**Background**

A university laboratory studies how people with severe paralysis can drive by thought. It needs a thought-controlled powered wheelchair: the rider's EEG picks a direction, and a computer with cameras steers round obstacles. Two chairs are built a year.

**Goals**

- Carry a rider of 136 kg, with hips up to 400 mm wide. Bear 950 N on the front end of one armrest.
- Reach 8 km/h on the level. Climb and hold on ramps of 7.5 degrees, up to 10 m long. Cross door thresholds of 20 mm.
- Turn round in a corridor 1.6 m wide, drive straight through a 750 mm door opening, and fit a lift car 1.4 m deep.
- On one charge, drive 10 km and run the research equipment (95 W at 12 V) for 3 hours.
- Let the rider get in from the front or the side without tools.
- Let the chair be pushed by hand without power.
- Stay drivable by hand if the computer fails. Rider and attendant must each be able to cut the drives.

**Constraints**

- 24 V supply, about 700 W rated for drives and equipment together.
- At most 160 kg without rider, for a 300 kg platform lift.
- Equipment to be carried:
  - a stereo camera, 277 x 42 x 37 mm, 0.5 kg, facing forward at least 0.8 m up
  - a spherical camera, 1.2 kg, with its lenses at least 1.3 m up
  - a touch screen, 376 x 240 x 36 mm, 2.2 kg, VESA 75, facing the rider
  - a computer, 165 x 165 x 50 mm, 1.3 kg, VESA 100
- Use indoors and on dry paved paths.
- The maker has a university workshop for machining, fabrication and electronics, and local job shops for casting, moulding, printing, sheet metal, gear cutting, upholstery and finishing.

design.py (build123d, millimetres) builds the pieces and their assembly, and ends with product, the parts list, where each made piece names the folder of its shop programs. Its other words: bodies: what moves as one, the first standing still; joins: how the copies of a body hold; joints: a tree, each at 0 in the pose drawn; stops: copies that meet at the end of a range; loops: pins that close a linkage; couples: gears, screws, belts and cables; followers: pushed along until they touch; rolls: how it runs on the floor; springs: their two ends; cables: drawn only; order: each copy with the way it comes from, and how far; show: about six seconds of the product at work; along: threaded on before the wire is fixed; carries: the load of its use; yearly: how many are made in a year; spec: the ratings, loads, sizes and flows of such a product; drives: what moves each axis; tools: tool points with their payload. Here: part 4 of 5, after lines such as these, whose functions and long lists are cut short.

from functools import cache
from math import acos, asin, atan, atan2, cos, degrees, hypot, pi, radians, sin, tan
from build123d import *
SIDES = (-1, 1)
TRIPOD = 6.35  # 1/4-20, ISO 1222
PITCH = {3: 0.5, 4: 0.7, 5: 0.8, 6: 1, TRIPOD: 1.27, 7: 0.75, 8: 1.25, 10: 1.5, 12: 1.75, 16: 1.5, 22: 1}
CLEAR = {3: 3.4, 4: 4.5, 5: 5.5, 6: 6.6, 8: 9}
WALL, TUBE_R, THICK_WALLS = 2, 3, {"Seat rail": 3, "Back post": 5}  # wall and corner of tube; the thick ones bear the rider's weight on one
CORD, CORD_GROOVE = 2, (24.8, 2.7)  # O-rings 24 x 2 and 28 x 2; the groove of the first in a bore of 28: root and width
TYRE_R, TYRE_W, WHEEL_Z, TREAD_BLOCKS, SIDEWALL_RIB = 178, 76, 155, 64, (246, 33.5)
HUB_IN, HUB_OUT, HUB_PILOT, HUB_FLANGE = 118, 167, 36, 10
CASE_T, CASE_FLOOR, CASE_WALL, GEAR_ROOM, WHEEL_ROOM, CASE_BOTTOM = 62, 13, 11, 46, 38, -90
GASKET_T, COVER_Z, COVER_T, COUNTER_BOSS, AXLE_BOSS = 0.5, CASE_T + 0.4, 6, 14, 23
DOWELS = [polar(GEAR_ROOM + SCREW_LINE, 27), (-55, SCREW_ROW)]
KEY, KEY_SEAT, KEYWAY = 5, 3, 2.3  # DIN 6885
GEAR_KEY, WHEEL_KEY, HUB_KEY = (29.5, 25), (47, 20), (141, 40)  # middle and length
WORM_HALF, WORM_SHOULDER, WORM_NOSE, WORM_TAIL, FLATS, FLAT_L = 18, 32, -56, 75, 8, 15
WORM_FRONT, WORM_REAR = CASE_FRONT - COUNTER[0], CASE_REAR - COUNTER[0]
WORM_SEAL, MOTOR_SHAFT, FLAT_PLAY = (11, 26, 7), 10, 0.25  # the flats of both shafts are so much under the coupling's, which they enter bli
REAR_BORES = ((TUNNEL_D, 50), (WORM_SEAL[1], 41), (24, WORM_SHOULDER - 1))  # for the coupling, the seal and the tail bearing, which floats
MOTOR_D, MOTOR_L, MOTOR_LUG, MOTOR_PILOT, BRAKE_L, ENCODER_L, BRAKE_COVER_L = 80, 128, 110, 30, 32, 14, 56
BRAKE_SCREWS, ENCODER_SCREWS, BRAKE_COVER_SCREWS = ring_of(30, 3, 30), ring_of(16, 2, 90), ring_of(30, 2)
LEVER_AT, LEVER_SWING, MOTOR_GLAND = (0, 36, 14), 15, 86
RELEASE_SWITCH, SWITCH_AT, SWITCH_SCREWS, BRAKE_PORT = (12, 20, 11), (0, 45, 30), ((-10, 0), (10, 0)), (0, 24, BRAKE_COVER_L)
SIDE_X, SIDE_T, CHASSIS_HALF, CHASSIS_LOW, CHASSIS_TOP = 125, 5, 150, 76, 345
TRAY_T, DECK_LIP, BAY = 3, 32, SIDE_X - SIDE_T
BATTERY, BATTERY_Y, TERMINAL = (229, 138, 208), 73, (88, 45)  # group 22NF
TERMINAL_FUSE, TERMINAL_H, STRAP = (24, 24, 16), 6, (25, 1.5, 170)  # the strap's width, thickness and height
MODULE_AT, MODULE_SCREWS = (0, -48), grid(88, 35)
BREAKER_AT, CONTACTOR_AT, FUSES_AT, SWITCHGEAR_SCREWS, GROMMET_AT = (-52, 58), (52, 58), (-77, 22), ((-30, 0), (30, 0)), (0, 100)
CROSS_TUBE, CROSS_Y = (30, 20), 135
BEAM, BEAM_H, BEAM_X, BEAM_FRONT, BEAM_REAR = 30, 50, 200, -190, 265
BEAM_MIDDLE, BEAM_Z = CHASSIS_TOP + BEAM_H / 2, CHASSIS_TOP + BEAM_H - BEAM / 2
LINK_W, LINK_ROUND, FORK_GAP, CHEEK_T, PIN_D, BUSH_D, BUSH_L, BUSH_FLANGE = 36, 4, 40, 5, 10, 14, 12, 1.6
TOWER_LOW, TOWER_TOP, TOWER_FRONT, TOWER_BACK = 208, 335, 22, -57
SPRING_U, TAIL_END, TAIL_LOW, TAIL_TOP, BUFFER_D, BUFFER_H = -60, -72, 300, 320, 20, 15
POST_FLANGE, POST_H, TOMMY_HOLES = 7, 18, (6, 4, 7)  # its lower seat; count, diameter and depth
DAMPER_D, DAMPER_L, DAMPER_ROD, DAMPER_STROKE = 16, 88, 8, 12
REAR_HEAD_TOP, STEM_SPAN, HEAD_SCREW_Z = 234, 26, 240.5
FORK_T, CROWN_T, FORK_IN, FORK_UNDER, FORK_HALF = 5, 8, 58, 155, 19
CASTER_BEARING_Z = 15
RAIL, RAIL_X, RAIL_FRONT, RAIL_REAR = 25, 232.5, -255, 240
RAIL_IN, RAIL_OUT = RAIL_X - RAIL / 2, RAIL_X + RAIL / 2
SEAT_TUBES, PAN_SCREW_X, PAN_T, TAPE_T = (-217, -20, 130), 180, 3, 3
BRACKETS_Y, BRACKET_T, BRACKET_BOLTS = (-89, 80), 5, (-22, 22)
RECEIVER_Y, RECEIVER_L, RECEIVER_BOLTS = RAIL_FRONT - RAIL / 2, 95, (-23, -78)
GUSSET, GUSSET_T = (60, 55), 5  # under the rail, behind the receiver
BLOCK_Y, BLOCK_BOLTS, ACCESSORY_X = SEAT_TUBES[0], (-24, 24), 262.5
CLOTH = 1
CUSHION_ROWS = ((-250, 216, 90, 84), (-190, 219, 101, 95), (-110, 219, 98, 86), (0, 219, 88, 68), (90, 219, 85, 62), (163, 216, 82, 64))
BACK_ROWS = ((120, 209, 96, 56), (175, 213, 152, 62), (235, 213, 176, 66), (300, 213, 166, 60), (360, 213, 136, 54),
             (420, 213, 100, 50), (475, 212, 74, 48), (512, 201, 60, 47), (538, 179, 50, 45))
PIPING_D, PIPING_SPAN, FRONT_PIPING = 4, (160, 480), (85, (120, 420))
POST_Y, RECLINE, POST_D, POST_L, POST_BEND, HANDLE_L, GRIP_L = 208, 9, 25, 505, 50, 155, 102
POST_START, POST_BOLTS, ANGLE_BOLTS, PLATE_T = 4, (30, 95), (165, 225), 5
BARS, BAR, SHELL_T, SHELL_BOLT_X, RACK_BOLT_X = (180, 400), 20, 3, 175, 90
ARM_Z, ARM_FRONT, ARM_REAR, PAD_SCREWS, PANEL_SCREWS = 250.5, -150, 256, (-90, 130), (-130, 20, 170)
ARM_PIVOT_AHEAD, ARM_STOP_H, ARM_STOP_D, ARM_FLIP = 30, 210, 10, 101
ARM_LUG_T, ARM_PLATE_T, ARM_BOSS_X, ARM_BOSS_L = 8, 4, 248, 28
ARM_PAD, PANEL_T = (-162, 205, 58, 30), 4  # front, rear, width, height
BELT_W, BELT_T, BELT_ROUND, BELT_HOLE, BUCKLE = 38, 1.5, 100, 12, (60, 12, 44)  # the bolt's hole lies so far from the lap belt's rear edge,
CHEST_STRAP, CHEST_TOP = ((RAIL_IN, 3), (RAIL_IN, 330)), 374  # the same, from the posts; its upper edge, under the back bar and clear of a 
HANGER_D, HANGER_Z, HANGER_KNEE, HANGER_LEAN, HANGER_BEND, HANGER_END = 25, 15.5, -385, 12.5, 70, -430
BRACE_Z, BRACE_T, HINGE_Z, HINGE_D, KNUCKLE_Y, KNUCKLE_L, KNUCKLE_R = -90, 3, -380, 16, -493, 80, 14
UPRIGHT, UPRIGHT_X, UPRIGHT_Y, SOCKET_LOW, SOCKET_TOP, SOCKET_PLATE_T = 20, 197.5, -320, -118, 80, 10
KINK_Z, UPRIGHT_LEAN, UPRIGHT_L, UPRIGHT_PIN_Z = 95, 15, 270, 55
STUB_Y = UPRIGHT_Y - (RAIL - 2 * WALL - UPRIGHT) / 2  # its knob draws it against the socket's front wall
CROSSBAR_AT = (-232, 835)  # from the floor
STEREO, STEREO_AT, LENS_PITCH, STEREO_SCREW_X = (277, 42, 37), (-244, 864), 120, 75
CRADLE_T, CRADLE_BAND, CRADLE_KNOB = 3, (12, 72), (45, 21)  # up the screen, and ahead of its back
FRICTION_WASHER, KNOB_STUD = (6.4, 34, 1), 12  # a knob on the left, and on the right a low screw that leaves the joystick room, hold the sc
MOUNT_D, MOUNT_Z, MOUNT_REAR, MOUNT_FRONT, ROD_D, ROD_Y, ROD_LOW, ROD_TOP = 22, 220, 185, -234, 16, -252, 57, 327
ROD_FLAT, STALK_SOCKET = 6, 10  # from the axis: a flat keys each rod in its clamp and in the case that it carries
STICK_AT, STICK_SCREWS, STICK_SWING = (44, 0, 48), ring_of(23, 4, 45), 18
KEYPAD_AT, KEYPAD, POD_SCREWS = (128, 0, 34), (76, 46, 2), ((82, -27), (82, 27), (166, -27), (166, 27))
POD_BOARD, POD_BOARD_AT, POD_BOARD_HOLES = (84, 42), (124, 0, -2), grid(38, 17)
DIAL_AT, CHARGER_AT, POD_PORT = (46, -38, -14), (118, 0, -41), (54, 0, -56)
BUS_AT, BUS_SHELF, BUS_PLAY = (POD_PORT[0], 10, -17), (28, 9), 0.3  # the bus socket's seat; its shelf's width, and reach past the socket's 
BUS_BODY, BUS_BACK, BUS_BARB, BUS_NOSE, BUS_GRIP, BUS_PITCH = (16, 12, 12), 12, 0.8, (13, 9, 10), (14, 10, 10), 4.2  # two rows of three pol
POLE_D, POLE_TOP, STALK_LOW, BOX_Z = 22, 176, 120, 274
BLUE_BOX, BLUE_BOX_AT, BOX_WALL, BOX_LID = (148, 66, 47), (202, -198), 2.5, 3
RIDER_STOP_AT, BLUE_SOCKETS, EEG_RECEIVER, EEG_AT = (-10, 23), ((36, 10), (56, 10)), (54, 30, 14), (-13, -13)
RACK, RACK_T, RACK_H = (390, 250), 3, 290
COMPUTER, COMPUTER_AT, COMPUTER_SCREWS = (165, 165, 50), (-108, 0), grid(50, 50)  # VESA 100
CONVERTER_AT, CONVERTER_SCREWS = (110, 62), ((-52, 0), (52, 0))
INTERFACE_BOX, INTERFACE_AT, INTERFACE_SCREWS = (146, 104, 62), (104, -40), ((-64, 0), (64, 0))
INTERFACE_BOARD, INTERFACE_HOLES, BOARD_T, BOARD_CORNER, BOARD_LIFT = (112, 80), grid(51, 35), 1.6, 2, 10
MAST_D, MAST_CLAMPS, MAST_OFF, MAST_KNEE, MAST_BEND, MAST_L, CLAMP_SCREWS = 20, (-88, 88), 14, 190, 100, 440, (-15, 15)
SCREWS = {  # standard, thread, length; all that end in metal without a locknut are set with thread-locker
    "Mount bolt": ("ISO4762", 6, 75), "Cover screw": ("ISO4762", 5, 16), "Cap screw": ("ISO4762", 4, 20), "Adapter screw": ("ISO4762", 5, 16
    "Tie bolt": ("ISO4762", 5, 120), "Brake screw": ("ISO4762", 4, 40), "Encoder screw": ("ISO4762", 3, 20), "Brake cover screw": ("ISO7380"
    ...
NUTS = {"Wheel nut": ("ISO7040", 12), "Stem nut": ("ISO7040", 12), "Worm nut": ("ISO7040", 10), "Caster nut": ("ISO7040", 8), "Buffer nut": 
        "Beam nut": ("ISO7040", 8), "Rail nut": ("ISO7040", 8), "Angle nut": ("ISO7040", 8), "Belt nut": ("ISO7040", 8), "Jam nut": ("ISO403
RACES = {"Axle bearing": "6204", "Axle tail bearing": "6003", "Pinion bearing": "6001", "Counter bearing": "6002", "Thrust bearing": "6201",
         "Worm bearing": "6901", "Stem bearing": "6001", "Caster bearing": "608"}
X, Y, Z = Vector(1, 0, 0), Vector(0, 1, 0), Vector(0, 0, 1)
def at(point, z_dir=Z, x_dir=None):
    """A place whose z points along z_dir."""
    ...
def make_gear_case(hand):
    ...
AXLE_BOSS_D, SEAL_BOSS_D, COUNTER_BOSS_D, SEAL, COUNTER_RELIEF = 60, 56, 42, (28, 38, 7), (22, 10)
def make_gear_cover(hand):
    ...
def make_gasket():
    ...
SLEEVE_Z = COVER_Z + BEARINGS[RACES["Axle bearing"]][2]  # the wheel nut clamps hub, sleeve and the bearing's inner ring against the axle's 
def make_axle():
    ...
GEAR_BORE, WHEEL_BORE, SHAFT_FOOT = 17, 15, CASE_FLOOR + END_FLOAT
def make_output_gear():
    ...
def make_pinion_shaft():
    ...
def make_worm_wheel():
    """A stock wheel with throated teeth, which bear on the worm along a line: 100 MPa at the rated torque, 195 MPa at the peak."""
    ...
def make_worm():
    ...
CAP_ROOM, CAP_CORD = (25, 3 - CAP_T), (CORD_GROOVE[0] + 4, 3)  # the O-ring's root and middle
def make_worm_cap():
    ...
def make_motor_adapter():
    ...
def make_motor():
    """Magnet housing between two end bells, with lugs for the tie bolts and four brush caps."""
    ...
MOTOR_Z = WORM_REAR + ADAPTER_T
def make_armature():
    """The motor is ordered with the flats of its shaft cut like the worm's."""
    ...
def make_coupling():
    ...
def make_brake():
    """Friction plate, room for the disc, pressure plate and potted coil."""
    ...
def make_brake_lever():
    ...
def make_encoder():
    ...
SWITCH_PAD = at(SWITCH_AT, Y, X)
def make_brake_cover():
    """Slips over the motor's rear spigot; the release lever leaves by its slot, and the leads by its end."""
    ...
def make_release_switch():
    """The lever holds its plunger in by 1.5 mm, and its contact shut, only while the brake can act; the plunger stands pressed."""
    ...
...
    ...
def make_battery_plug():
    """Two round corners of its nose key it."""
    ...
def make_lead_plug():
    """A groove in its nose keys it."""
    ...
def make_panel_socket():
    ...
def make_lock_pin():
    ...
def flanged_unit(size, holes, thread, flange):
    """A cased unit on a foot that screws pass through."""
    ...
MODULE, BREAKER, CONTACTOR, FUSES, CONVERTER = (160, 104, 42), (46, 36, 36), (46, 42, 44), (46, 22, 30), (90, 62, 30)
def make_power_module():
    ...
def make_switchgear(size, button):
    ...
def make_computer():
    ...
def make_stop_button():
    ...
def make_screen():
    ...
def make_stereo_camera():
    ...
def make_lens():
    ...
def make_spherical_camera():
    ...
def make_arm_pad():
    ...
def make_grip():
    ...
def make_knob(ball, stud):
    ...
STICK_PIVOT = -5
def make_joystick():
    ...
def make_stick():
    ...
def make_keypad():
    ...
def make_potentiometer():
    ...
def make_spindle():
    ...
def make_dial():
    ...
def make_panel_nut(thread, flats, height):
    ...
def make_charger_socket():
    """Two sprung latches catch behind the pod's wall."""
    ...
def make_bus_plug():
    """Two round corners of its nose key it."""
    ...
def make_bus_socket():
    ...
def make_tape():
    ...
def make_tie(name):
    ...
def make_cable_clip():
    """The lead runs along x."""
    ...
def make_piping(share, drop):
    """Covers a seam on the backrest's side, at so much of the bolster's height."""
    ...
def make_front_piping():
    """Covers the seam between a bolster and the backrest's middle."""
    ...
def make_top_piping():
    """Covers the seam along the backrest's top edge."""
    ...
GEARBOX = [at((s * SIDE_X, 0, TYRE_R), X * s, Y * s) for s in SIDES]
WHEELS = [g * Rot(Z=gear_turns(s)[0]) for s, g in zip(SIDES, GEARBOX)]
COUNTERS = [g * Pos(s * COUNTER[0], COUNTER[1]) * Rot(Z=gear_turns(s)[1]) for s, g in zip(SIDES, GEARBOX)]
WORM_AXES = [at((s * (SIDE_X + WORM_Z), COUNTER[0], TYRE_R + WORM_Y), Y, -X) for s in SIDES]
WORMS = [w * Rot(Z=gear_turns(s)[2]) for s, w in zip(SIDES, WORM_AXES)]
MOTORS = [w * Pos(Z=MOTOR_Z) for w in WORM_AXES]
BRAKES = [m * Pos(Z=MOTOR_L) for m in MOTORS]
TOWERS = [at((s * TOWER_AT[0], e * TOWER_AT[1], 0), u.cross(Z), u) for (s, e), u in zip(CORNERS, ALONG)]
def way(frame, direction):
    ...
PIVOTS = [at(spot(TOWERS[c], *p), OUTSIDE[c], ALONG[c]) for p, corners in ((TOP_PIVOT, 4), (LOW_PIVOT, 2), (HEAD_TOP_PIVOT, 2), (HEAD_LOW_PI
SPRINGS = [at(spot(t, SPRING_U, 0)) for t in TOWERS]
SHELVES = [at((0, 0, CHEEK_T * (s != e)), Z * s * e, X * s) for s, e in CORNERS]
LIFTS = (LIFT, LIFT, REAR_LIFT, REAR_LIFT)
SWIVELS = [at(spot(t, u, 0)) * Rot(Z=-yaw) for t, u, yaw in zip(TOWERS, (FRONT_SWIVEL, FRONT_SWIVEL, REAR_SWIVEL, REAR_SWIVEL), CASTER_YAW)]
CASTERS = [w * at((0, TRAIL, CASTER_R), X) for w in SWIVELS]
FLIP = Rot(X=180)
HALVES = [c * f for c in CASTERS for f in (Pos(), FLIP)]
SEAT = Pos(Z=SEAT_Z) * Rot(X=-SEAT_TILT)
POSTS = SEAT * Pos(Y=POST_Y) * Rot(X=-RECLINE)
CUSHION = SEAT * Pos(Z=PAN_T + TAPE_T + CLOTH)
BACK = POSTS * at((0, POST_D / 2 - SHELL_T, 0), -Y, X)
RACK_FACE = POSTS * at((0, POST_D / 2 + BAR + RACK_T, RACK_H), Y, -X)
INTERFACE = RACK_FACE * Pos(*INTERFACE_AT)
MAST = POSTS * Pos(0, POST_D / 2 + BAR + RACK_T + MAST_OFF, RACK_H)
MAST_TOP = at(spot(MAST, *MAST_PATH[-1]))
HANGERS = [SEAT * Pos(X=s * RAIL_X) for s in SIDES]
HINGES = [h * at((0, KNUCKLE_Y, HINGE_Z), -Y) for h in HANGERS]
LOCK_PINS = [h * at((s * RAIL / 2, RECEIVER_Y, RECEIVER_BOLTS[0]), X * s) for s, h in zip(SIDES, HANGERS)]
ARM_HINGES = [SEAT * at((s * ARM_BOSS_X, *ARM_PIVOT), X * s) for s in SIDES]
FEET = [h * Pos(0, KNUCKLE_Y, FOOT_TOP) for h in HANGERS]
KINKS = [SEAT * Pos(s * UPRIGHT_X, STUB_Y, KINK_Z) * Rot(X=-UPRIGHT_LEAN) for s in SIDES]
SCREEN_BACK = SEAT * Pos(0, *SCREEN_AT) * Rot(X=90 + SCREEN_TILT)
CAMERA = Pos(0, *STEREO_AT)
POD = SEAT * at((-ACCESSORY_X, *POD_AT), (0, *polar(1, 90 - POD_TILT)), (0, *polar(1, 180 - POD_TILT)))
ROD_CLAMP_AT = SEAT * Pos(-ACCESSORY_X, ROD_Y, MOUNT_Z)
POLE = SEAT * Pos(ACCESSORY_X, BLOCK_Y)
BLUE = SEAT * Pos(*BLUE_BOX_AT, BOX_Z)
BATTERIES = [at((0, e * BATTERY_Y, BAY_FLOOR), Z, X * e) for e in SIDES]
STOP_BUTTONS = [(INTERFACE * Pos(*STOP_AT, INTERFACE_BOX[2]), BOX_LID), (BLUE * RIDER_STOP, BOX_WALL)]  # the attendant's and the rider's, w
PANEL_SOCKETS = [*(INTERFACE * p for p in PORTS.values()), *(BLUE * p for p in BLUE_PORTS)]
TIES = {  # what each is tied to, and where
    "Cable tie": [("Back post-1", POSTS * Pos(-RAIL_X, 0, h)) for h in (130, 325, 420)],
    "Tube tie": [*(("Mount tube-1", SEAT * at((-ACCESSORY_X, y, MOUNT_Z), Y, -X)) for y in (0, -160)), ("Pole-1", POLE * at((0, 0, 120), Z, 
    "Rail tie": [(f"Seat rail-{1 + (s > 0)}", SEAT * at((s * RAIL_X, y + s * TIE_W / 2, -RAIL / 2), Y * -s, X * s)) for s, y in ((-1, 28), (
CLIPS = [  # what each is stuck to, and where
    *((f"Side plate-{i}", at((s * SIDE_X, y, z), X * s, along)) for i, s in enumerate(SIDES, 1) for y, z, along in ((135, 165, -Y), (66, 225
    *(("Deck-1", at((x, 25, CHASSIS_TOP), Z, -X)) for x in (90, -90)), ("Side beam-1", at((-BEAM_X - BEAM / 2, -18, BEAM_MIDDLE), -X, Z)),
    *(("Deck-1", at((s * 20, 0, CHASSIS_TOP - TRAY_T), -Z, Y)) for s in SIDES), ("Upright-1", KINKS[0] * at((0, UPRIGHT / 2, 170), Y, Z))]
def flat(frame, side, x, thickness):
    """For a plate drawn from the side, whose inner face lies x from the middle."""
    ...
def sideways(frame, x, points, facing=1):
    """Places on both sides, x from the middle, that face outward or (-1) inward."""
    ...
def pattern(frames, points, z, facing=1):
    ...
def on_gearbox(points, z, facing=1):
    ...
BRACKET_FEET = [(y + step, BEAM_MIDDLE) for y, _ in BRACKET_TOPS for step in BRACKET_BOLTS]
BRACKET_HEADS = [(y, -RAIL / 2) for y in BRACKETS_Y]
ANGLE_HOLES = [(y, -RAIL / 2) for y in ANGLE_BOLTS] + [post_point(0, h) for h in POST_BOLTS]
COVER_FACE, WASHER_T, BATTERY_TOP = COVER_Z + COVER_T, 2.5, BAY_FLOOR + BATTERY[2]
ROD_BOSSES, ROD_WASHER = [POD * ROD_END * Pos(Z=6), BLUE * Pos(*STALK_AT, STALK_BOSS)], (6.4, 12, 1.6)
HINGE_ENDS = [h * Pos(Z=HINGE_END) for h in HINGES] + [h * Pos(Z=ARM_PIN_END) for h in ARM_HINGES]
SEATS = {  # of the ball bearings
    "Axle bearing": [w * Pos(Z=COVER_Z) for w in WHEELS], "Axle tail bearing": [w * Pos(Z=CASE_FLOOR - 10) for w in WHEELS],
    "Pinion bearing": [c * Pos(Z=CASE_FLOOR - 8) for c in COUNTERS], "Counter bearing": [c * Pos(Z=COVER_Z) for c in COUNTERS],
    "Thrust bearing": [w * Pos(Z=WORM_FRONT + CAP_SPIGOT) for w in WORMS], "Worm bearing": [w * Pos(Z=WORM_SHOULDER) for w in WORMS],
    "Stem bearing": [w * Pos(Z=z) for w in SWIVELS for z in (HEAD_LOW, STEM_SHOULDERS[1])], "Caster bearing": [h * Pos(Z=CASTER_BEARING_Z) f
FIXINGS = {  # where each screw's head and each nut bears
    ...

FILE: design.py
    "Board screw": pattern([POD * Pos(*POD_BOARD_AT)], POD_BOARD_HOLES, BOARD_T) + pattern([INTERFACE], INTERFACE_HOLES, BOARD_LIFT + BOARD_T) + pattern([BLUE], RECEIVER_SCREWS, BOARD_LIFT + BOARD_T),
    "Lid screw": pattern([INTERFACE], lid_screws(INTERFACE_BOX), INTERFACE_BOX[2]) + pattern([BLUE], lid_screws(BLUE_BOX), BLUE_BOX[2]),
    "Computer screw": pattern([RACK_FACE], moved(COMPUTER_SCREWS, COMPUTER_AT), -RACK_T, -1), "Rack screw": pattern([RACK_FACE], RACK_NUTS, BOX_WALL),
    "Clamp screw": pattern([RACK_FACE], MAST_SCREWS, -RACK_T, -1), "Head screw": pattern([MAST_TOP], HEAD_SCREWS, 0, -1),
    "Set screw": [*(MAST * at((0, MAST_D / 2 + 8, h), Y) for h in MAST_CLAMPS), MAST_TOP * at((0, -MAST_D / 2 - 8, -12), -Y), ROD_CLAMP_AT * at((-MOUNT_D / 2 - 8, ROD_CLAMP_SET, 0), -X),
                  POLE * at((POLE_D / 2 + 8, 0, -RAIL / 2), X), *(POLE * at((d / 2 + 8, 0, POLE_TOP + z), X) for z, d in COLLAR_SCREWS)]}
PLUGS = {  # in the ends of the square tubes
    "Beam plug": [at((s * BEAM_X, y, BEAM_MIDDLE), Y * e, X) for s in SIDES for y, e in ((BEAM_FRONT, -1), (BEAM_REAR, 1))],
    "Seat rail plug": [h * at((0, RAIL_REAR, -RAIL / 2), Y, X) for h in HANGERS],
    "Rail plug": [SEAT * at(p, w, X) for s in SIDES for p, w in (((s * ACCESSORY_X, ARM_FRONT, ARM_Z), -Y), ((s * ACCESSORY_X, ARM_REAR, ARM_Z), Y), ((s * UPRIGHT_X, UPRIGHT_Y, SOCKET_LOW), -Z))],
    "Upright plug": [k * Pos(Z=UPRIGHT_L) for k in KINKS], "Bar plug": [POSTS * at((s * RAIL_OUT, (POST_D + BAR) / 2, h), X * s, Z) for h in BARS for s in SIDES]}
SLEEVES = {
    "Beam sleeve": sideways(Pos(), BEAM_X - BEAM / 2, BRACKET_FEET), "Rail sleeve": sideways(SEAT, RAIL_IN, BRACKET_HEADS + ANGLE_HOLES[:2]) + sideways(SEAT, RAIL_IN, ANGLE_HOLES[2:]),
    "Small sleeve": sideways(SEAT, RAIL_IN, BLOCK_HOLES) + [place * Pos(Z=-RAIL) for place in FIXINGS["Socket bolt"]]
    + pattern([SEAT], [(s * ACCESSORY_X, y) for s in SIDES for y in PAD_SCREWS], ARM_Z - RAIL / 2) + sideways(SEAT, RAIL_IN, SOCKET_HOLES[:1]),
    "Bar sleeve": [place * Pos(Z=-BAR) for name in ("Shell bolt", "Camera screw") for place in FIXINGS[name]], "Mount sleeve": [place * Pos(Z=-MOUNT_D) for place in FIXINGS["Mount screw"]],
    "Tapped sleeve": pattern([RACK_FACE], RACK_BOLTS, -RACK_T - BAR) + [SEAT * at((s * UPRIGHT_X, STUB_Y + UPRIGHT / 2, UPRIGHT_PIN_Z), -Y) for s in SIDES]}
CLINCHED = {
    "Chassis nut": [place * Pos(Z=-TRAY_T) * FLIP for place in TRAY_NUTS + DECK_NUTS + GATE_NUTS], "Rack nut": pattern([RACK_FACE], RACK_NUTS, -RACK_T, -1),
    "Clinch nut": pattern([BACK], SHELL_BOLTS, 0) + [place * Pos(Z=-TRAY_T) * FLIP for place in PAD_NUTS] + sideways(SCREEN_BACK, CRADLE_HALF - CRADLE_T, [CRADLE_KNOB], -1)}
HANGER_DOWN = (Vector(HANGER_PATH[2]) - Vector(HANGER_PATH[1])).normalized()


def copies(piece, places):
    return [place * piece for place in places]


def fixings(name):
    return copies(screw(*SCREWS[name]) if name in SCREWS else nut(*NUTS[name]), FIXINGS[name])


def ties(name):
    return copies(make_tie(name), [place for _, place in TIES[name]])


def rings(name, inner):
    return copies(race(name, inner), SEATS[name])


if __name__ == "__main__":
    assembly = Compound(children=[
        # Chassis
        *copies(make_side_plate(), [flat(Pos(), s, BAY, SIDE_T) for s in SIDES]),  # Side plate
        Pos() * make_battery_tray(),  # Battery tray-1
        Pos() * make_deck(),  # Deck-1
        *copies(make_cheek(), [t * Pos(Z=z) for t in TOWERS for z in (-FORK_GAP / 2 - CHEEK_T, FORK_GAP / 2)]),  # Cheek
        *copies(make_shelf(CLEAR[6]), [Pos(Z=TOWER_TOP) * p for p in SHELVES]),  # Shelf
        *copies(make_shelf(DAMPER_D), [Pos(Z=TOWER_LOW - CHEEK_T) * p for p in SHELVES]),  # Spring shelf
        *copies(make_tube("Cross tube"), [at((BEAM / 2 - BEAM_X, e * CROSS_Y, CHASSIS_TOP + CROSS_TUBE[1] / 2), X, Y) for e in SIDES]),  # Cross tube
        *copies(make_tube("Side beam"), [at((s * BEAM_X, BEAM_FRONT, BEAM_MIDDLE), Y, X) for s in SIDES]),  # Side beam
        *copies(make_tube("End beam"), [at((BEAM / 2 - BEAM_X, y, BEAM_Z), X, Y) for y in (BEAM_FRONT + BEAM / 2, BEAM_REAR - BEAM / 2)]),  # End beam
        *copies(make_spacer("Beam sleeve"), SLEEVES["Beam sleeve"]),  # Beam sleeve
        *copies(make_square_plug(BEAM, BEAM_H), PLUGS["Beam plug"]),  # Beam plug
        end_wall(-1, 0, 0) * make_shroud(False),  # Front shroud-1
        end_wall(1, 0, 0) * make_shroud(True),  # Rear shroud-1
        *copies(make_notch_grommet(), [end_wall(1, 0, 0) * p for p in NOTCHES]),  # Shroud grommet
        *copies(make_clinch_nut(5), CLINCHED["Chassis nut"]),  # Chassis nut
        *fixings("Shroud screw"),  # Shroud screw
        # Supply
        *copies(make_battery(), BATTERIES),  # Battery
        *copies(make_terminal_fuse(), [b * Pos(*PLUS_POST) for b in BATTERIES]),  # Terminal fuse
        *fixings("Terminal screw"),  # Terminal screw
        Pos(Z=STRAP[2]) * make_battery_strap(),  # Battery strap-1
        Pos(Z=BAY_FLOOR) * make_battery_frame(),  # Battery frame-1
        Pos() * make_battery_gate(),  # Battery gate-1
        *fixings("Gate screw"),  # Gate screw
        CONNECTOR * make_battery_socket(),  # Battery socket-1
        CONNECTOR * Pos(Z=CONNECTOR_BODY[2]) * make_battery_plug(),  # Battery plug-1
        *fixings("Connector screw"),  # Connector screw
        *copies(make_battery_pad(), [Pos(0, e * BATTERY_Y, BATTERY_TOP) for e in SIDES]),  # Battery pad
        *fixings("Battery screw"),  # Battery screw
        *fixings("Jam nut"),  # Jam nut
        end_wall(1, *MODULE_AT) * make_power_module(),  # Power module-1
        end_wall(1, *BREAKER_AT) * make_switchgear(BREAKER, True),  # Breaker-1
        end_wall(1, *CONTACTOR_AT) * make_switchgear(CONTACTOR, False),  # Contactor-1
        end_wall(1, *FUSES_AT) * flanged_unit(FUSES, SWITCHGEAR_SCREWS, 5, 4),  # Fuse block-1
        *fixings("Switchgear screw"),  # Switchgear screw
        end_wall(1, *GROMMET_AT) * make_grommet(GROMMET_D, TRAY_T),  # Bay grommet-1
        # Gearmotors
        GEARBOX[0] * make_gear_case(-1),  # Right gear case-1
        GEARBOX[1] * make_gear_case(1),  # Left gear case-1
        GEARBOX[0] * Pos(Z=COVER_Z) * make_gear_cover(-1),  # Right gear cover-1
        GEARBOX[1] * Pos(Z=COVER_Z) * make_gear_cover(1),  # Left gear cover-1
        *copies(make_gasket(), [at((s * (SIDE_X + (CASE_T + COVER_Z) / 2) - GASKET_T / 2, 0, TYRE_R), X, Y) for s in SIDES]),  # Gasket
        *copies(make_dowel(), on_gearbox(DOWELS, CASE_T - 10) + on_gearbox(DOWELS, -SIDE_T)),  # Dowel
        *fixings("Cover screw"),  # Cover screw
        *fixings("Mount bolt"),  # Mount bolt
        *copies(make_axle(), WHEELS),  # Axle
        *copies(make_output_gear(), WHEELS),  # Output gear
        *copies(make_key(GEAR_KEY), [w * Pos(GEAR_BORE / 2 - KEY_SEAT, 0, GEAR_KEY[0]) for w in WHEELS]),  # Gear key
        *copies(make_pinion_shaft(), COUNTERS),  # Pinion shaft
        *copies(make_worm_wheel(), COUNTERS),  # Worm wheel
        *copies(make_key(WHEEL_KEY), [c * Pos(WHEEL_BORE / 2 - KEY_SEAT, 0, WHEEL_KEY[0]) for c in COUNTERS]),  # Worm wheel key
        *copies(make_worm(), WORMS),  # Worm
        *fixings("Worm nut"),  # Worm nut
        *copies(make_worm_cap(), [w * Pos(Z=WORM_FRONT) for w in WORM_AXES]),  # Worm cap
        *copies(make_o_ring(CAP_CORD[0]), [w * Pos(Z=WORM_FRONT + CAP_CORD[1]) for w in WORM_AXES]),  # Worm cap ring
        *fixings("Cap screw"),  # Cap screw
        *rings("Axle bearing", True),  # Axle bearing inner
        *rings("Axle bearing", False),  # Axle bearing outer
        *rings("Axle tail bearing", True),  # Axle tail bearing inner
        *rings("Axle tail bearing", False),  # Axle tail bearing outer
        *rings("Pinion bearing", True),  # Pinion bearing inner
        *rings("Pinion bearing", False),  # Pinion bearing outer
        *rings("Counter bearing", True),  # Counter bearing inner
        *rings("Counter bearing", False),  # Counter bearing outer
        *rings("Thrust bearing", True),  # Thrust bearing inner
        *rings("Thrust bearing", False),  # Thrust bearing outer
        *rings("Worm bearing", True),  # Worm bearing inner
        *rings("Worm bearing", False),  # Worm bearing outer
        *copies(ring(*SEAL), [g * Pos(Z=COVER_Z + AXLE_BOSS - SEAL[2]) for g in GEARBOX]),  # Axle seal
        *copies(ring(*WORM_SEAL), [w * Pos(Z=REAR_BORES[1][1]) for w in WORM_AXES]),  # Worm seal
        *copies(make_coupling(), [w * Pos(Z=WORM_TAIL - FLAT_L) for w in WORMS]),  # Coupling
        *copies(make_motor_adapter(), [w * Pos(Z=WORM_REAR) for w in WORM_AXES]),  # Motor adapter
        *fixings("Adapter screw"),  # Adapter screw
        *copies(make_motor(), MOTORS),  # Motor
        *copies(make_armature(), [w * Pos(Z=MOTOR_Z) for w in WORMS]),  # Armature
        *fixings("Tie bolt"),  # Tie bolt
        *copies(make_brake(), BRAKES),  # Brake
        *copies(ring(10, 52, 6), [b * Pos(Z=3) for b in BRAKES]),  # Brake disc
        *copies(make_brake_lever(), [b * Pos(*LEVER_AT) for b in BRAKES]),  # Brake lever
        *fixings("Brake screw"),  # Brake screw
        *copies(make_encoder(), [b * Pos(Z=BRAKE_L) for b in BRAKES]),  # Encoder
        *copies(ring(10, 25, 7), [b * Pos(Z=BRAKE_L + 3.5) for b in BRAKES]),  # Code wheel
        *fixings("Encoder screw"),  # Encoder screw
        *copies(make_brake_cover(), BRAKES),  # Brake cover
        *fixings("Brake cover screw"),  # Brake cover screw
        *copies(make_release_switch(), [b * SWITCH_PAD for b in BRAKES]),  # Release switch
        *fixings("Switch screw"),  # Switch screw
        # Drive wheels
        *copies(make_spacer("Axle sleeve"), [w * Pos(Z=SLEEVE_Z) for w in WHEELS]),  # Axle sleeve
        *copies(make_hub(), WHEELS),  # Hub
        *copies(make_key(HUB_KEY), [w * Pos(GEAR_BORE / 2 - KEY_SEAT, 0, HUB_KEY[0]) for w in WHEELS]),  # Hub key
        *copies(ring(13, 24, WASHER_T), [w * Pos(Z=HUB_OUT) for w in WHEELS]),  # Wheel washer
        *fixings("Wheel nut"),  # Wheel nut
        *copies(make_rim(), WHEELS),  # Rim
        *copies(make_rim_ring(), WHEELS),  # Rim ring
        *copies(make_tyre(), [w * Pos(Z=WHEEL_Z) for w in WHEELS]),  # Tyre
        *fixings("Ring screw"),  # Ring screw
        *fixings("Rim bolt"),  # Rim bolt
        # Suspension
        *copies(make_upper_link(), TOWERS[:2]),  # Upper link
        *copies(make_lower_link(), TOWERS[:2]),  # Lower link
        *copies(make_caster_head(), TOWERS[:2]),  # Caster head
        *copies(make_head_cap(), TOWERS[:2]),  # Head cap
        *copies(make_o_ring(CORD_GROOVE[0]), [w * Pos(Z=HEAD_CORD) for w in SWIVELS[:2]]),  # Head cap ring
        *fixings("Head cap screw"),  # Head cap screw
        *copies(make_rear_arm(), TOWERS[2:]),  # Rear arm
        *copies(make_round_plug(34, STEM_SEAT), [w * Pos(Z=REAR_HEAD_TOP) for w in SWIVELS[2:]]),  # Stem plug
        *copies(make_pivot_pin(), [p * Pos(Z=PIN_GRIP / 2) for p in PIVOTS]),  # Pivot pin
        *copies(make_clip(), [p * Pos(Z=PIN_GRIP / 2 + CLIP_GROOVE[1]) * Rot(Z=180) for p in PIVOTS]),  # Pivot clip
        *copies(make_bush(), [p * f * Pos(Z=LINK_W / 2) for p in PIVOTS for f in (Pos(), FLIP)]),  # Bush
        *copies(make_spring_post(), [p * Pos(Z=SPRING_FOOT - POST_FLANGE) for p in SPRINGS]),  # Spring post
        *copies(make_ball_stud(), [p * Pos(Z=TAIL_LOW) for p in SPRINGS]),  # Ball stud
        *copies(make_spring_seat(), [p * Pos(Z=SPRING_TOP) for p in SPRINGS]),  # Spring seat

        *copies(make_spring(), [p * Pos(Z=SPRING_FOOT) for p in SPRINGS]),  # Spring
        *copies(make_damper(), [p * Pos(Z=damper_top(lift)) for p, lift in zip(SPRINGS, LIFTS)]),  # Damper
        *copies(make_damper_rod(), [p * Pos(Z=SEAT_TIP) for p in SPRINGS]),  # Damper rod
        *copies(make_panel_nut(DAMPER_D, 24, 8), [p * Pos(Z=TOWER_LOW - CHEEK_T) * FLIP for p in SPRINGS]),  # Damper nut
        *copies(make_buffer(), [p * Pos(Z=TOWER_TOP) * FLIP for p in SPRINGS]),  # Buffer
        *fixings("Buffer nut"),  # Buffer nut
        # Casters
        *copies(make_fork_crown(), [w * Pos(Z=FORK_UNDER) for w in SWIVELS]),  # Fork crown
        *copies(make_fork_leg(), [flat(w, s, FORK_IN / 2, FORK_T) for w in SWIVELS for s in SIDES]),  # Fork leg
        *copies(make_stem(), SWIVELS),  # Stem
        *copies(make_spacer("Stem collar"), [w * Pos(Z=FORK_TOP) for w in SWIVELS]),  # Stem collar
        *copies(make_spacer("Stem spacer"), [w * Pos(Z=STEM_SHOULDERS[0]) for w in SWIVELS]),  # Stem spacer
        *rings("Stem bearing", True),  # Stem bearing inner
        *rings("Stem bearing", False),  # Stem bearing outer
        *fixings("Stem nut"),  # Stem nut
        *copies(make_caster_tyre(), CASTERS),  # Caster tyre
        *copies(make_caster_hub(), HALVES),  # Caster hub
        *rings("Caster bearing", True),  # Caster bearing inner
        *rings("Caster bearing", False),  # Caster bearing outer
        *copies(make_spacer("Hub spacer"), [c * Pos(Z=-CASTER_BEARING_Z) for c in CASTERS]),  # Hub spacer
        *copies(make_spacer("Fork spacer"), [h * Pos(Z=CASTER_BEARING_Z + CASTER_BEARING[2]) for h in HALVES]),  # Fork spacer
        *fixings("Caster bolt"),  # Caster bolt
        *fixings("Caster nut"),  # Caster nut
        # Seat
        *copies(make_seat_bracket(0), [flat(Pos(0, BRACKET_TOPS[0][0], BEAM_MIDDLE), s, RAIL_IN - BRACKET_T, BRACKET_T) for s in SIDES]),  # Front seat bracket
        *copies(make_seat_bracket(1), [flat(Pos(0, BRACKET_TOPS[1][0], BEAM_MIDDLE), s, RAIL_IN - BRACKET_T, BRACKET_T) for s in SIDES]),  # Rear seat bracket
        *fixings("Beam bolt"),  # Beam bolt
        *fixings("Beam nut"),  # Beam nut
        *fixings("Rail bolt"),  # Rail bolt
        *fixings("Rail nut"),  # Rail nut
        *copies(make_tube("Seat rail"), [h * at((0, RAIL_FRONT, -RAIL / 2), Y, X) for h in HANGERS]),  # Seat rail
        *copies(make_tube("Seat tube"), [SEAT * at((-RAIL_IN, y, -RAIL / 2), X, Y) for y in SEAT_TUBES]),  # Seat tube
        *copies(make_tube("Receiver"), [h * Pos(0, RECEIVER_Y, -RECEIVER_L) for h in HANGERS]),  # Receiver
        *copies(make_gusset(), [flat(SEAT * Pos(0, RAIL_FRONT, -RAIL), s, RAIL_X - GUSSET_T / 2, GUSSET_T) for s in SIDES]),  # Gusset
        *copies(make_spacer("Rail sleeve"), SLEEVES["Rail sleeve"]),  # Rail sleeve
        *copies(make_spacer("Small sleeve"), SLEEVES["Small sleeve"]),  # Small sleeve
        *copies(make_square_plug(RAIL, RAIL, THICK_WALLS["Seat rail"]), PLUGS["Seat rail plug"]),  # Seat rail plug
        *copies(make_square_plug(RAIL, RAIL), PLUGS["Rail plug"]),  # Rail plug
        SEAT * make_seat_pan(),  # Seat pan-1
        *fixings("Pan screw"),  # Pan screw
        *copies(make_tape(), [SEAT * Pos(s * 110, -40, PAN_T) for s in SIDES]),  # Hook-and-loop tape
        CUSHION * Pos(Z=-CLOTH) * make_cushion_base(),  # Cushion base-1
        CUSHION * make_foam(CUSHION_ROWS),  # Cushion foam-1
        CUSHION * make_cloth(CUSHION_ROWS, CLOTH),  # Cushion cover-1
        *copies(make_back_post(), [POSTS * Pos(X=s * RAIL_X) for s in SIDES]),  # Back post
        *copies(make_grip(), [POSTS * at((s * RAIL_X, HANDLE_L, POST_L), Y) for s in SIDES]),  # Grip
        *copies(make_angle_plate(), [flat(SEAT, s, RAIL_OUT, PLATE_T) for s in SIDES]),  # Angle plate
        *fixings("Angle bolt"),  # Angle bolt
        *fixings("Angle nut"),  # Angle nut
        *copies(make_tube("Back bar"), [POSTS * at((-RAIL_OUT, (POST_D + BAR) / 2, h), X, Z) for h in BARS]),  # Back bar
        *copies(make_square_plug(BAR, BAR), PLUGS["Bar plug"]),  # Bar plug
        *copies(make_spacer("Bar sleeve"), SLEEVES["Bar sleeve"]),  # Bar sleeve
        *copies(make_tapped_sleeve(), SLEEVES["Tapped sleeve"]),  # Tapped sleeve
        BACK * Pos(Z=-SHELL_T) * make_back_shell(),  # Back shell-1
        *copies(make_clinch_nut(6), CLINCHED["Clinch nut"]),  # Clinch nut
        BACK * make_foam(BACK_ROWS),  # Back foam-1
        BACK * make_cloth(BACK_ROWS, SHELL_T),  # Back cover-1
        *copies(make_piping(0.6, 0), [BACK * at((s * 215.5, 0, 0), X, Y) for s in SIDES]),  # Side piping
        *copies(make_piping(1, 5.5), [BACK * at((s * 207, 0, 0), X, Y) for s in SIDES]),  # Bolster piping
        *copies(make_front_piping(), [BACK * at((s * FRONT_PIPING[0], 0, 0), X, Y) for s in SIDES]),  # Front piping
        BACK * make_top_piping(),  # Top piping-1
        *fixings("Shell bolt"),  # Shell bolt
        SEAT * at((0, *ANGLE_HOLES[1]), -Y - Z, X) * Pos(Z=-BELT_HOLE) * make_lap_belt(),  # Lap belt-1
        *fixings("Belt bolt"),  # Belt bolt
        *fixings("Belt nut"),  # Belt nut
        POSTS * at((0, 0, CHEST_TOP), -Z, X) * make_chest_strap(),  # Chest strap-1
        *copies(make_tube("Arm tube"), [SEAT * at((s * ACCESSORY_X, ARM_FRONT, ARM_Z), Y, X * -s) for s in SIDES]),  # Arm tube
        *copies(make_arm_plate(), [flat(SEAT, s, ACCESSORY_X - RAIL / 2 - ARM_PLATE_T, ARM_PLATE_T) for s in SIDES]),  # Arm plate
        *copies(make_spacer("Arm boss"), ARM_HINGES),  # Arm boss
        *copies(make_arm_lug(), [flat(POSTS * Pos(0, -ARM_PIVOT_AHEAD, ARM_PIVOT_H), s, RAIL_X - ARM_LUG_T / 2, ARM_LUG_T) for s in SIDES]),  # Arm lug
        *copies(make_hinge_pin(ARM_PIN), ARM_HINGES),  # Arm pivot
        *copies(make_arm_stop(), sideways(POSTS, RAIL_IN, [(0, ARM_STOP_H)])),  # Arm stop
        *copies(make_arm_pad(), [SEAT * Pos(s * ACCESSORY_X, 0, ARM_Z + RAIL / 2) for s in SIDES]),  # Arm pad
        *fixings("Pad screw"),  # Pad screw
        *copies(make_side_panel(), [flat(SEAT, s, ACCESSORY_X - RAIL / 2 - PANEL_T, PANEL_T) for s in SIDES]),  # Side panel
        *fixings("Panel screw"),  # Panel screw
        # Leg rests
        *copies(make_hanger(), HANGERS),  # Hanger
        *copies(make_hanger_post(), [h * Pos(Y=RECEIVER_Y) for h in HANGERS]),  # Hanger post
        *copies(make_brace(), [h * Pos(Z=BRACE_Z) for h in HANGERS]),  # Brace
        *copies(make_hinge_pin(HINGE_PIN), HINGES),  # Hinge pin
        *copies(make_round_plug(HANGER_D, HANGER_D - 2 * WALL), [h * p for h in HANGERS for p in (at(HANGER_PATH[0], Y), at(HANGER_PATH[2], HANGER_DOWN))]),  # Hanger plug
        *copies(make_lock_pin(), LOCK_PINS),  # Lock pin
        *copies(make_knuckle(), [h * at((0, KNUCKLE_Y - KNUCKLE_L * (s < 0), HINGE_Z), Y * -s, X * s) for s, h in zip(SIDES, HANGERS)]),  # Knuckle
        FEET[0] * make_footplate(-1),  # Right footplate-1
        FEET[1] * make_footplate(1),  # Left footplate-1
        *fixings("Knuckle screw"),  # Knuckle screw
        *copies(ring(17, 30, 0.5), [h * Pos(Z=0.1 - WAVE_GAP) for h in HINGE_ENDS]),  # Wave washer
        *copies(ring(8.4, 24, 2), HINGE_ENDS),  # Hinge washer
        *fixings("Hinge screw"),  # Hinge screw
        # Front frame
        *copies(make_socket_plate(), [flat(SEAT, s, RAIL_IN - SOCKET_PLATE_T, SOCKET_PLATE_T) for s in SIDES]),  # Socket plate
        *copies(make_tube("Socket"), [SEAT * Pos(s * UPRIGHT_X, UPRIGHT_Y, SOCKET_LOW) for s in SIDES]),  # Socket
        *fixings("Socket bolt"),  # Socket bolt
        *fixings("Hanger bolt"),  # Hanger bolt
        *fixings("Plate bolt"),  # Plate bolt
        *copies(make_upright_stub(), [SEAT * Pos(s * UPRIGHT_X, STUB_Y) for s in SIDES]),  # Upright stub
        *copies(make_upright(), KINKS),  # Upright
        *copies(make_square_plug(UPRIGHT, UPRIGHT), PLUGS["Upright plug"]),  # Upright plug
        *copies(make_knob(True, 16), [SEAT * at((s * UPRIGHT_X, UPRIGHT_Y - RAIL / 2, UPRIGHT_PIN_Z), -Y) for s in SIDES]),  # Upright pin
        at((UPRIGHT / 2 - UPRIGHT_X, *CROSSBAR_AT), X, Y) * make_tube("Crossbar"),  # Crossbar-1
        *copies(make_screen_cheek(), [flat(SEAT, s, CHEEK_X, CRADLE_T) for s in SIDES]),  # Screen cheek
        *copies(make_spacer("Camera spacer"), [Pos(s * STEREO_SCREW_X, CROSSBAR_AT[0], CROSSBAR_AT[1] + UPRIGHT / 2) for s in SIDES]),  # Camera spacer
        CAMERA * make_stereo_camera(),  # Stereo camera-1
        *copies(make_lens(), [CAMERA * at((k * LENS_PITCH, -STEREO[1] / 2, STEREO[2] / 2), -Y) for k in (-1, 0, 1)]),  # Lens
        *fixings("Camera screw"),  # Camera screw
        SCREEN_BACK * make_cradle(),  # Cradle-1
        SCREEN_BACK * make_screen(),  # Screen-1
        *fixings("Screen screw"),  # Screen screw
        *copies(ring(*FRICTION_WASHER), sideways(SEAT, CRADLE_HALF, [SCREEN_KNOB])),  # Friction washer
        *fixings("Tilt screw"),  # Tilt screw
        *copies(make_knob(False, KNOB_STUD), [SEAT * at((CHEEK_X + CRADLE_T, *SCREEN_KNOB), X), ROD_CLAMP_AT * at((-ROD_FLAT - KNOB_STUD, 0, 0), -X)]),  # Star knob
        # Hand control
        SEAT * at((-ACCESSORY_X, MOUNT_FRONT, MOUNT_Z), Y, X) * make_mount_tube(),  # Mount tube-1
        *copies(make_spacer("Mount spacer"), pattern([SEAT], [(-ACCESSORY_X, y) for y in PAD_SCREWS], MOUNT_Z + MOUNT_D / 2)),  # Mount spacer
        *copies(make_spacer("Mount sleeve"), SLEEVES["Mount sleeve"]),  # Mount sleeve
        *fixings("Mount screw"),  # Mount screw
        ROD_CLAMP_AT * make_rod_clamp(),  # Rod clamp-1
        SEAT * at((-ACCESSORY_X, ROD_Y, ROD_LOW), Z, -X) * make_rod("Control rod"),  # Control rod-1
        POD * make_pod_bottom(),  # Pod bottom-1
        POD * make_pod_top(),  # Pod top-1
        *fixings("Pod screw"),  # Pod screw
        *copies(ring(*ROD_WASHER), ROD_BOSSES),  # Rod washer
        *fixings("Rod screw"),  # Rod screw
        POD * Pos(*POD_BOARD_AT) * make_board(POD_BOARD, POD_BOARD_HOLES),  # Control board-1
        *fixings("Board screw"),  # Board screw
        POD * Pos(*STICK_AT) * make_joystick(),  # Joystick-1
        POD * Pos(*STICK_AT) * Pos(Z=STICK_PIVOT) * make_stick(),  # Stick-1
        *fixings("Stick screw"),  # Stick screw
        POD * Pos(*KEYPAD_AT) * make_keypad(),  # Keypad-1
        POD * at(DIAL_AT, -Y) * make_potentiometer(),  # Speed potentiometer-1
        POD * at(DIAL_AT, -Y) * make_spindle(),  # Speed spindle-1
        POD * at(DIAL_AT, -Y) * make_panel_nut(7, 10, 2),  # Potentiometer nut-1
        POD * at(DIAL_AT, -Y) * make_dial(),  # Speed dial-1
        POD * at(CHARGER_AT, -Z) * make_charger_socket(),  # Charger socket-1
        POD * Pos(*BUS_AT) * make_bus_socket(),  # Bus socket-1
        POD * Pos(*BUS_AT) * Pos(Z=BUS_BODY[2]) * make_bus_plug(),  # Bus plug-1
        # Blue box on its pole
        *copies(make_rail_block(), [SEAT * at((s * RAIL_OUT, BLOCK_Y, -RAIL / 2), Z, X * s) for s in SIDES]),  # Rail block
        *fixings("Block bolt"),  # Block bolt
        POLE * Pos(Z=-RAIL) * make_pole(),  # Pole-1
        *copies(make_round_plug(POLE_D, POLE_D - 2 * WALL), [POLE * Pos(Z=-RAIL) * FLIP, SEAT * at((-ACCESSORY_X, MOUNT_REAR, MOUNT_Z), Y)]),  # Round plug
        POLE * Pos(Z=POLE_TOP) * make_pole_collar(),  # Pole collar-1
        POLE * Pos(Z=STALK_LOW) * make_rod("Stalk"),  # Stalk-1
        BLUE * make_blue_box(),  # Blue box-1
        BLUE * Pos(Z=BLUE_BOX[2] - BOX_LID) * make_lid(BLUE_BOX),  # Blue lid-1
        BLUE * Pos(*EEG_AT, BOARD_LIFT) * flanged_unit(EEG_RECEIVER, EEG_HOLES, 3, BOARD_T),  # EEG receiver-1
        # Equipment behind the backrest
        RACK_FACE * Pos(Z=-RACK_T) * make_rack(),  # Rack-1
        *copies(make_clinch_nut(4), CLINCHED["Rack nut"]),  # Rack nut
        *fixings("Rack bolt"),  # Rack bolt
        RACK_FACE * Pos(*COMPUTER_AT) * make_computer(),  # Computer-1
        *fixings("Computer screw"),  # Computer screw
        RACK_FACE * Pos(*CONVERTER_AT) * flanged_unit(CONVERTER, CONVERTER_SCREWS, 4, BOX_WALL),  # Converter-1
        INTERFACE * make_interface_box(),  # Interface box-1
        *fixings("Rack screw"),  # Rack screw
        INTERFACE * Pos(Z=BOARD_LIFT) * make_board(INTERFACE_BOARD, INTERFACE_HOLES),  # Interface board-1
        INTERFACE * Pos(Z=INTERFACE_BOX[2] - BOX_LID) * make_lid(INTERFACE_BOX, True),  # Interface lid-1
        *copies(make_stop_button(), [p for p, _ in STOP_BUTTONS]),  # Stop button
        *copies(make_panel_nut(22, 27, 6), [p * Pos(Z=-wall) * FLIP for p, wall in STOP_BUTTONS]),  # Button nut
        *copies(make_panel_socket(), PANEL_SOCKETS),  # Panel socket
        *copies(make_lead_plug(), PANEL_SOCKETS),  # Lead plug
        *copies(make_grommet(PORT_D, BOX_WALL), [*(b * Pos(*BRAKE_PORT) for b in BRAKES), POD * at(POD_PORT, -Z)]),  # Port grommet
        *fixings("Lid screw"),  # Lid screw
        *copies(make_mast_clamp(), [MAST * Pos(0, -MAST_OFF, h) for h in MAST_CLAMPS]),  # Mast clamp
        *fixings("Clamp screw"),  # Clamp screw
        MAST * make_mast(),  # Mast-1
        MAST_TOP * make_mast_head(),  # Mast head-1
        MAST_TOP * Pos(Z=MAST_HEAD[-1][1]) * make_spherical_camera(),  # Spherical camera-1
        *fixings("Head screw"),  # Head screw
        *fixings("Set screw"),  # Set screw
        *ties("Cable tie"),  # Cable tie
        *ties("Tube tie"),  # Tube tie
        *ties("Rail tie"),  # Rail tie
        *copies(make_cable_clip(), [place for _, place in CLIPS]),  # Cable clip
    ])


# ---------------------------------------------------------------- the product

STEEL, STRONG, ALLOY, ALU, SHEET_ALU = "mild steel S235", "structural steel S355", "alloy steel 42CrMo4", "aluminium 6061-T6", "aluminium 5052-H32"
BLACK, NYLON = "black paint", "black plastic"
MADE = {  # (material, finish): pieces
    (STEEL, BLACK): ["Battery tray", "Deck", "Cheek", "Shelf", "Front seat bracket", "Rear seat bracket", "Angle plate", "Brace", "Screen cheek", "Cradle",
                     "Beam sleeve", "Rail sleeve", "Small sleeve", "Bar sleeve", "Mount sleeve", "Tapped sleeve", "Battery gate", "Spring shelf", "Gusset"],
    (STRONG, BLACK): ["Side plate", "Cross tube", "Side beam", "End beam", "Fork crown", "Fork leg", "Seat rail", "Seat tube", "Receiver", "Back post", "Back bar", "Arm tube", "Arm plate",
                      "Hanger", "Hanger post", "Hinge pin", "Socket", "Upright stub", "Upright", "Crossbar", "Mount tube", "Arm boss", "Arm lug", "Arm pivot", "Arm stop"],
    (STRONG, "blackened steel"): ["Control rod"],
    (STEEL, "zinc steel"): ["Stem collar", "Stem spacer", "Hub spacer", "Fork spacer"],
    ("steel C45", "zinc steel"): ["Hub", "Pivot pin", "Spring seat"],
    ("steel C45", "blackened steel"): ["Axle sleeve"],
    (ALLOY, "steel"): ["Axle", "Output gear", "Pinion shaft", "Worm"],
    (ALLOY, "zinc steel"): ["Stem"],
    ("phosphor bronze", "bronze"): ["Bush"],
    ("spring steel", BLACK): ["Spring"],
    (ALU, "aluminium"): ["Rim", "Rim ring", "Spring post", "Camera spacer", "Stalk", "Pole", "Mast"],
    (ALU, BLACK): ["Right gear case", "Left gear case", "Right gear cover", "Left gear cover", "Worm cap", "Motor adapter", "Upper link", "Lower link", "Caster head", "Rear arm", "Knuckle",
                   "Socket plate", "Mount spacer", "Rod clamp", "Rail block", "Pole collar", "Mast clamp", "Mast head"],
    (ALU, "#3a3a3c paint"): ["Right footplate", "Left footplate"],
    (SHEET_ALU, BLACK): ["Seat pan", "Back shell", "Rack"],
    ("acetal (POM)", NYLON): ["Caster hub"],
    ("ABS", NYLON): ["Side panel", "Battery frame"],
    ("PA12", NYLON): ["Front shroud", "Rear shroud", "Brake cover", "Head cap", "Pod top", "Pod bottom", "Interface box", "Interface lid"],
    ("PA12", "#1040b0 plastic"): ["Blue box", "Blue lid"],
    ("rubber NBR", "black rubber"): ["Gasket"],
    ("foam", "#d8d0a8 foam"): ["Cushion foam", "Back foam"],
    ("fabric", "#232325 fabric"): ["Cushion base", "Cushion cover", "Back cover"],
    ("FR4", "green"): ["Control board", "Interface board"],
    (ALLOY, "blackened steel"): ["Ball stud"]}


def unit(name, material, finish, grams, *threads):
    return {"bought": name, "material": material, "finish": finish, "grams": grams, **({"threads": [t for group in threads for t in group]} if threads else {})}


def holes(thread, points, start, end, male=False):
    return [{"male": male, "d": thread, "pitch": PITCH[thread], "from": [*p, start], "to": [*p, end]} for p in points]


MOTOR_NAME = "permanent-magnet DC motor 24 V 300 W 3430 rpm"
BRAKE_NAME = "spring-applied brake 24 V 6.7 W 3 Nm with hand release"
ENCODER_NAME = "incremental encoder kit 5 V 500 lines"
STICK_NAME, POT_NAME = "Hall-effect joystick 5 V, self-centring", "potentiometer 10 k with 4 mm spindle"
DAMPER_NAME = "hydraulic damper M16 x 1.5, stroke 12 mm, 25 J, with a nose that takes the end stop"
CENTRE = [(0, 0)]
BOUGHT = {
    "Motor": unit(MOTOR_NAME, "steel", "dark grey paint", 2300, holes(4, BRAKE_SCREWS, MOTOR_L, MOTOR_L - 10)), "Armature": unit(MOTOR_NAME, "steel", "copper", 1300),
    "Brake": unit(BRAKE_NAME, "steel", "zinc steel", 620, holes(3, ENCODER_SCREWS, BRAKE_L, BRAKE_L - 8), holes(4, BRAKE_COVER_SCREWS, BRAKE_L, BRAKE_L - 8)),
    "Brake disc": unit(BRAKE_NAME, "steel", "steel", 60), "Brake lever": unit(BRAKE_NAME, "steel", "zinc steel", 25),
    "Encoder": unit(ENCODER_NAME, "PC", NYLON, 20), "Code wheel": unit(ENCODER_NAME, "aluminium", "aluminium", 6),
    "Coupling": unit("flexible shaft coupling 25 x 34 for flats of 8, 5 Nm", "aluminium", "aluminium", 40),
    "Worm wheel": unit("throated worm wheel, tin bronze CuSn12, module 2, 32 teeth, for a right-hand worm of 4 starts, bore 15 with keyway", "phosphor bronze", "bronze", 470),
    "Release switch": unit("sealed plunger microswitch, normally open, 24 V 3 A", "PA6", NYLON, 6),
    "Damper": unit(DAMPER_NAME, "steel", "blackened steel", 85, holes(DAMPER_D, CENTRE, 0, -DAMPER_L, True)), "Damper rod": unit(DAMPER_NAME, "steel", "chrome", 15),
    "Axle seal": unit("radial shaft seal 28 x 38 x 7", "rubber NBR", "black rubber", 9), "Worm seal": unit("radial shaft seal 11 x 26 x 7", "rubber NBR", "black rubber", 4),
    "Gear key": unit("parallel key DIN 6885 5 x 5 x 25", "steel", "steel", 5), "Worm wheel key": unit("parallel key DIN 6885 5 x 5 x 20", "steel", "steel", 4),
    "Hub key": unit("parallel key DIN 6885 5 x 5 x 40", "steel", "steel", 8),
    "Tyre": unit("foam-filled tyre 3.00-8, block tread", "rubber", "#a39c82 rubber", 2300), "Caster tyre": unit("solid polyurethane caster tyre 6 x 2 inch", "rubber", "#9a947e rubber", 430),
    "Buffer": unit("rubber buffer 20 x 15 with M6 stud", "rubber", "black rubber", 12, holes(6, CENTRE, 0, -12, True)),
    "Battery": unit("sealed lead-acid AGM battery 12 V 55 Ah, group 22NF, in an ABS case", "ABS", "dark grey plastic", 17000, holes(6, [PLUS_POST[:2]], PLUS_POST[2], PLUS_POST[2] - POST_TAP)),
    "Terminal fuse": unit("battery terminal fuse 100 A 58 V with insulating hood", "PA6", "red plastic", 30),
    "Battery socket": unit("keyed battery panel socket, two poles, 24 V 120 A", "PA6", "red plastic", 45), "Battery plug": unit("keyed battery plug, two poles, 24 V 120 A", "PA6", "red plastic", 40),
    "Battery strap": unit("webbing strap 25 mm", "fabric", "black fabric", 35),
    "Lap belt": unit("wheelchair lap belt 38 mm, adjustable, with push-button buckle and bolt-on ends", "fabric", "black fabric", 200),
    "Chest strap": unit("wheelchair chest strap 38 mm, adjustable, with push-button buckle and looped ends", "fabric", "black fabric", 160),
    "Power module": unit("wheelchair power module 24 V, 2 x 90 A, with brake outputs", "aluminium", "aluminium", 1100),
    "Breaker": unit("circuit breaker 80 A 48 V DC, switchable by hand", "bakelite", NYLON, 110), "Contactor": unit("DC contactor 100 A, coil 24 V 5 W with suppressor", "PA6", NYLON, 230),
    "Fuse block": unit("blade fuse block 32 V with fuses of 10 A, 10 A and 1 A and a negative bar", "PA6", NYLON, 50),
    "Battery pad": unit("thrust pad 30 mm for an M6 screw", "PA6", NYLON, 7),
    "Converter": unit("DC-DC converter 24 V to 12 V 10 A, short-circuit proof", "aluminium", "aluminium", 280),
    "Computer": unit("small computer 12 V 60 W, VESA 100", "aluminium", "aluminium", 1300, holes(4, COMPUTER_SCREWS, 0, 9)),
    "Screen": unit("touch screen 15 inch 12 V 18 W, VESA 75", "ABS", "#1c1c1e plastic", 2200, holes(4, VESA_HOLES, 0, -9)),
    "Stereo camera": unit("three-lens stereo camera 12 V 4 W", "aluminium", "#c8952e paint", 500, holes(TRIPOD, [(s * STEREO_SCREW_X, CROSSBAR_AT[0] - STEREO_AT[0]) for s in SIDES], 0, 7)),
    "Lens": unit("camera lens 3.8 mm", "glass", NYLON, 2),
    "Spherical camera": unit("six-lens spherical camera 12 V 11 W", "aluminium", "#a01818 paint", 1190, holes(4, HEAD_SCREWS, 0, 8)),
    "EEG receiver": unit("wireless EEG receiver, two channels, USB 5 V", "ABS", "light grey plastic", 30),
    "Stop button": unit("latching emergency stop button 22 mm, normally closed, 24 V 6 A", "PA6", "red plastic", 50, holes(22, CENTRE, 0, -14, True)),
    "Button nut": unit("panel nut M22 x 1", "PA6", NYLON, 3, holes(22, CENTRE, 0, 6)), "Port grommet": unit("cable grommet for a 16 mm hole", "rubber", "black rubber", 1),
    "Joystick": unit(STICK_NAME, "PA6", NYLON, 50), "Stick": unit(STICK_NAME, "rubber", "black rubber", 25),
    "Speed potentiometer": unit(POT_NAME, "steel", "zinc steel", 7, holes(7, CENTRE, -5, 3, True)), "Speed spindle": unit(POT_NAME, "steel", "steel", 2),
    "Potentiometer nut": unit("panel nut M7 x 0.75", "steel", "zinc steel", 1, holes(7, CENTRE, 0, 2)), "Speed dial": unit("push-on knob 30 mm for a 4 mm D spindle", "ABS", "grey plastic", 7),
    "Keypad": unit("self-adhesive membrane keypad with display, 5 V", "PET", "dark grey plastic", 12), "Charger socket": unit("XLR panel socket, three poles, 12 A, snap-in", "PA6", NYLON, 15),
    "Bus socket": unit("keyed panel socket, six shrouded poles at 4.2 mm, 12 A a pole, crimp contacts to 1.5 mm2, snap-in", "PA6", NYLON, 4),
    "Bus plug": unit("keyed latching plug, six poles at 4.2 mm, 12 A a pole, crimp contacts to 1.5 mm2", "PA6", NYLON, 3),
    "Arm pad": unit("armrest pad 14 inch, integral-skin foam on a steel insert", "PU", "#232325 plastic", 330, holes(6, [(0, y) for y in PAD_SCREWS], 0, 13)),
    "Grip": unit("push-on handle grip for 25 mm tube", "rubber", "black rubber", 55),
    "Upright pin": unit("ball knob with M6 x 16 stud", "stainless steel 304", "white plastic", 14, holes(6, CENTRE, 0, -16, True)),
    "Star knob": unit("star knob with M6 x 12 stud", "PA6", NYLON, 14, holes(6, CENTRE, 0, -KNOB_STUD, True)),
    "Lock pin": unit("ball-lock pin 8 x 25 with push button", "stainless steel 304", "steel", 24),
    "Friction washer": unit("rubber-cork friction washer 6.4 x 34 x 1", "rubber", "black rubber", 1),
    "Beam plug": unit("ribbed tube plug 30 x 50", "LDPE", NYLON, 8), "Rail plug": unit("ribbed tube plug 25 x 25", "LDPE", NYLON, 4), "Upright plug": unit("ribbed tube plug 20 x 20", "LDPE", NYLON, 3),

    "Seat rail plug": unit("ribbed tube plug 25 x 25 for a wall of 3", "LDPE", NYLON, 4), "Bar plug": unit("ribbed tube plug 20 x 20", "LDPE", NYLON, 3), "Round plug": unit("ribbed tube plug 22 round", "LDPE", NYLON, 2),
    "Hanger plug": unit("ribbed tube plug 25 round", "LDPE", NYLON, 2), "Stem plug": unit("ribbed dust cap 28", "LDPE", NYLON, 3),
    "Shroud grommet": unit("slide-in cable grommet 44 x 24", "rubber", "black rubber", 4), "Cable clip": unit("self-adhesive cable clip 10 mm", "PA6", NYLON, 1),
    "Panel socket": unit("keyed circular panel socket 12 mm, eight poles, snap-in", "PA6", NYLON, 4), "Lead plug": unit("keyed circular push-pull plug 12 mm, eight poles", "PA6", NYLON, 6),
    "Bay grommet": unit("cable grommet for a 32 mm hole", "rubber", "black rubber", 4), **{name: unit("cable tie 200 x 6", "PA6", "white plastic", 1) for name in TIES},
    **{name: unit("upholstery piping 4 mm", "fabric", "#3c3c3c fabric", 4) for name in ("Side piping", "Bolster piping", "Front piping", "Top piping")},
    "Hook-and-loop tape": unit("self-adhesive hook-and-loop tape 50 mm", "fabric", "black fabric", 12), "Hinge washer": unit("large washer ISO 7093 8.4 x 24 x 2", "steel", "zinc steel", 6),
    "Dowel": {"bought": "ISO2338 5x16"}, "Damper nut": {"bought": "ISO4035 M16x1.5"}, "Wheel washer": {"bought": "ISO7089 M12"}, "Rod washer": {"bought": "ISO7089 M6"},
    "Wave washer": {"bought": "DIN137 M16"}, "Pivot clip": {"bought": "DIN6799 8"}, "Worm cap ring": {"bought": "ORING 28x2"}, "Head cap ring": {"bought": "ORING 24x2"},
    "Clinch nut": {"bought": "CLINCH M6"}, "Chassis nut": {"bought": "CLINCH M5"}, "Rack nut": {"bought": "CLINCH M4"},
    "Camera screw": unit("button head screw 1/4-20 x 1 3/4", "steel", "zinc steel", 11, holes(TRIPOD, CENTRE, 0, -SCREWS["Camera screw"][2], True)),
    **{name: {"bought": f"{kind} {'M' * (kind != 'TAPPING')}{d}x{length}"} for name, (kind, d, length) in SCREWS.items() if d != TRIPOD},
    **{name: {"bought": f"{kind} M{d}"} for name, (kind, d) in NUTS.items()},
    **{f"{name} {part}": {"bought": f"BEARING {size}"} for name, size in RACES.items() for part in ("inner", "outer")}}


def of(i, *pieces):
    """The copies that belong to side or corner i; a piece is a name, or (name, how many each has)."""
    each = [(p, 1) if isinstance(p, str) else p for p in pieces]
    return [f"{name}-{(i - 1) * count + k + 1}" for name, count in each for k in range(count)]


def join(how, first, *others):
    return [[first, other, how] for other in others]


def put(names, source, travel, **more):
    return {"put": [names] if isinstance(names, str) else names, "from": [round(v, 4) for v in source], "travel": travel, **more}


def first(name):
    return {"put": [name] if isinstance(name, str) else name}


def group(name, steps, source, travel, **more):
    return [{"group": name, "steps": steps}, put("@" + name, source, travel, **more)]


def drive_in(name, numbers=None):
    """Each of these screws or nuts goes on along its own axis."""
    travel = SCREWS[name][2] + 2 if name in SCREWS else 20
    by_way = {}
    for k in numbers or range(1, len(FIXINGS[name]) + 1):
        by_way.setdefault(tuple(round(v, 4) for v in way(FIXINGS[name][k - 1], Z)), []).append(f"{name}-{k}")
    return [put(names, source, travel) for source, names in by_way.items()]


def share(name, i, parts=2):
    count = len(FIXINGS[name]) // parts
    return drive_in(name, range((i - 1) * count + 1, i * count + 1))


def both_rings(name, k):
    return [f"{name} inner-{k}", f"{name} outer-{k}"]


def hinge(name, on, moves, frame, axis=Z, **more):
    return {"name": name, "type": "hinge", "on": on, "moves": moves, "at": list(frame.position), "axis": list(way(frame, axis)), **more}


def slide(body, frame, axis, travel, **more):
    return {**hinge(body, "chassis", body, frame, axis, range=[0, round(travel, 2)], **more), "type": "slide"}


HANDS = ("right", "left")
PLACES = ("front right", "front left", "rear right", "rear left")
SEAT_Y, SEAT_UP, POST_REAR, POST_UP, POD_UP = way(SEAT, Y), way(SEAT, Z), way(POSTS, Y), way(POSTS, Z), way(POD, Z)
bodies, joints, joins, couples, loops, stops, springs, followers, drives = {"chassis": []}, [], [], [], [], [], [], [], []
welding, gearmotors, suspension, wheels, armrests, frame_sockets, leg_rests = [], [], [], [], [], [], []
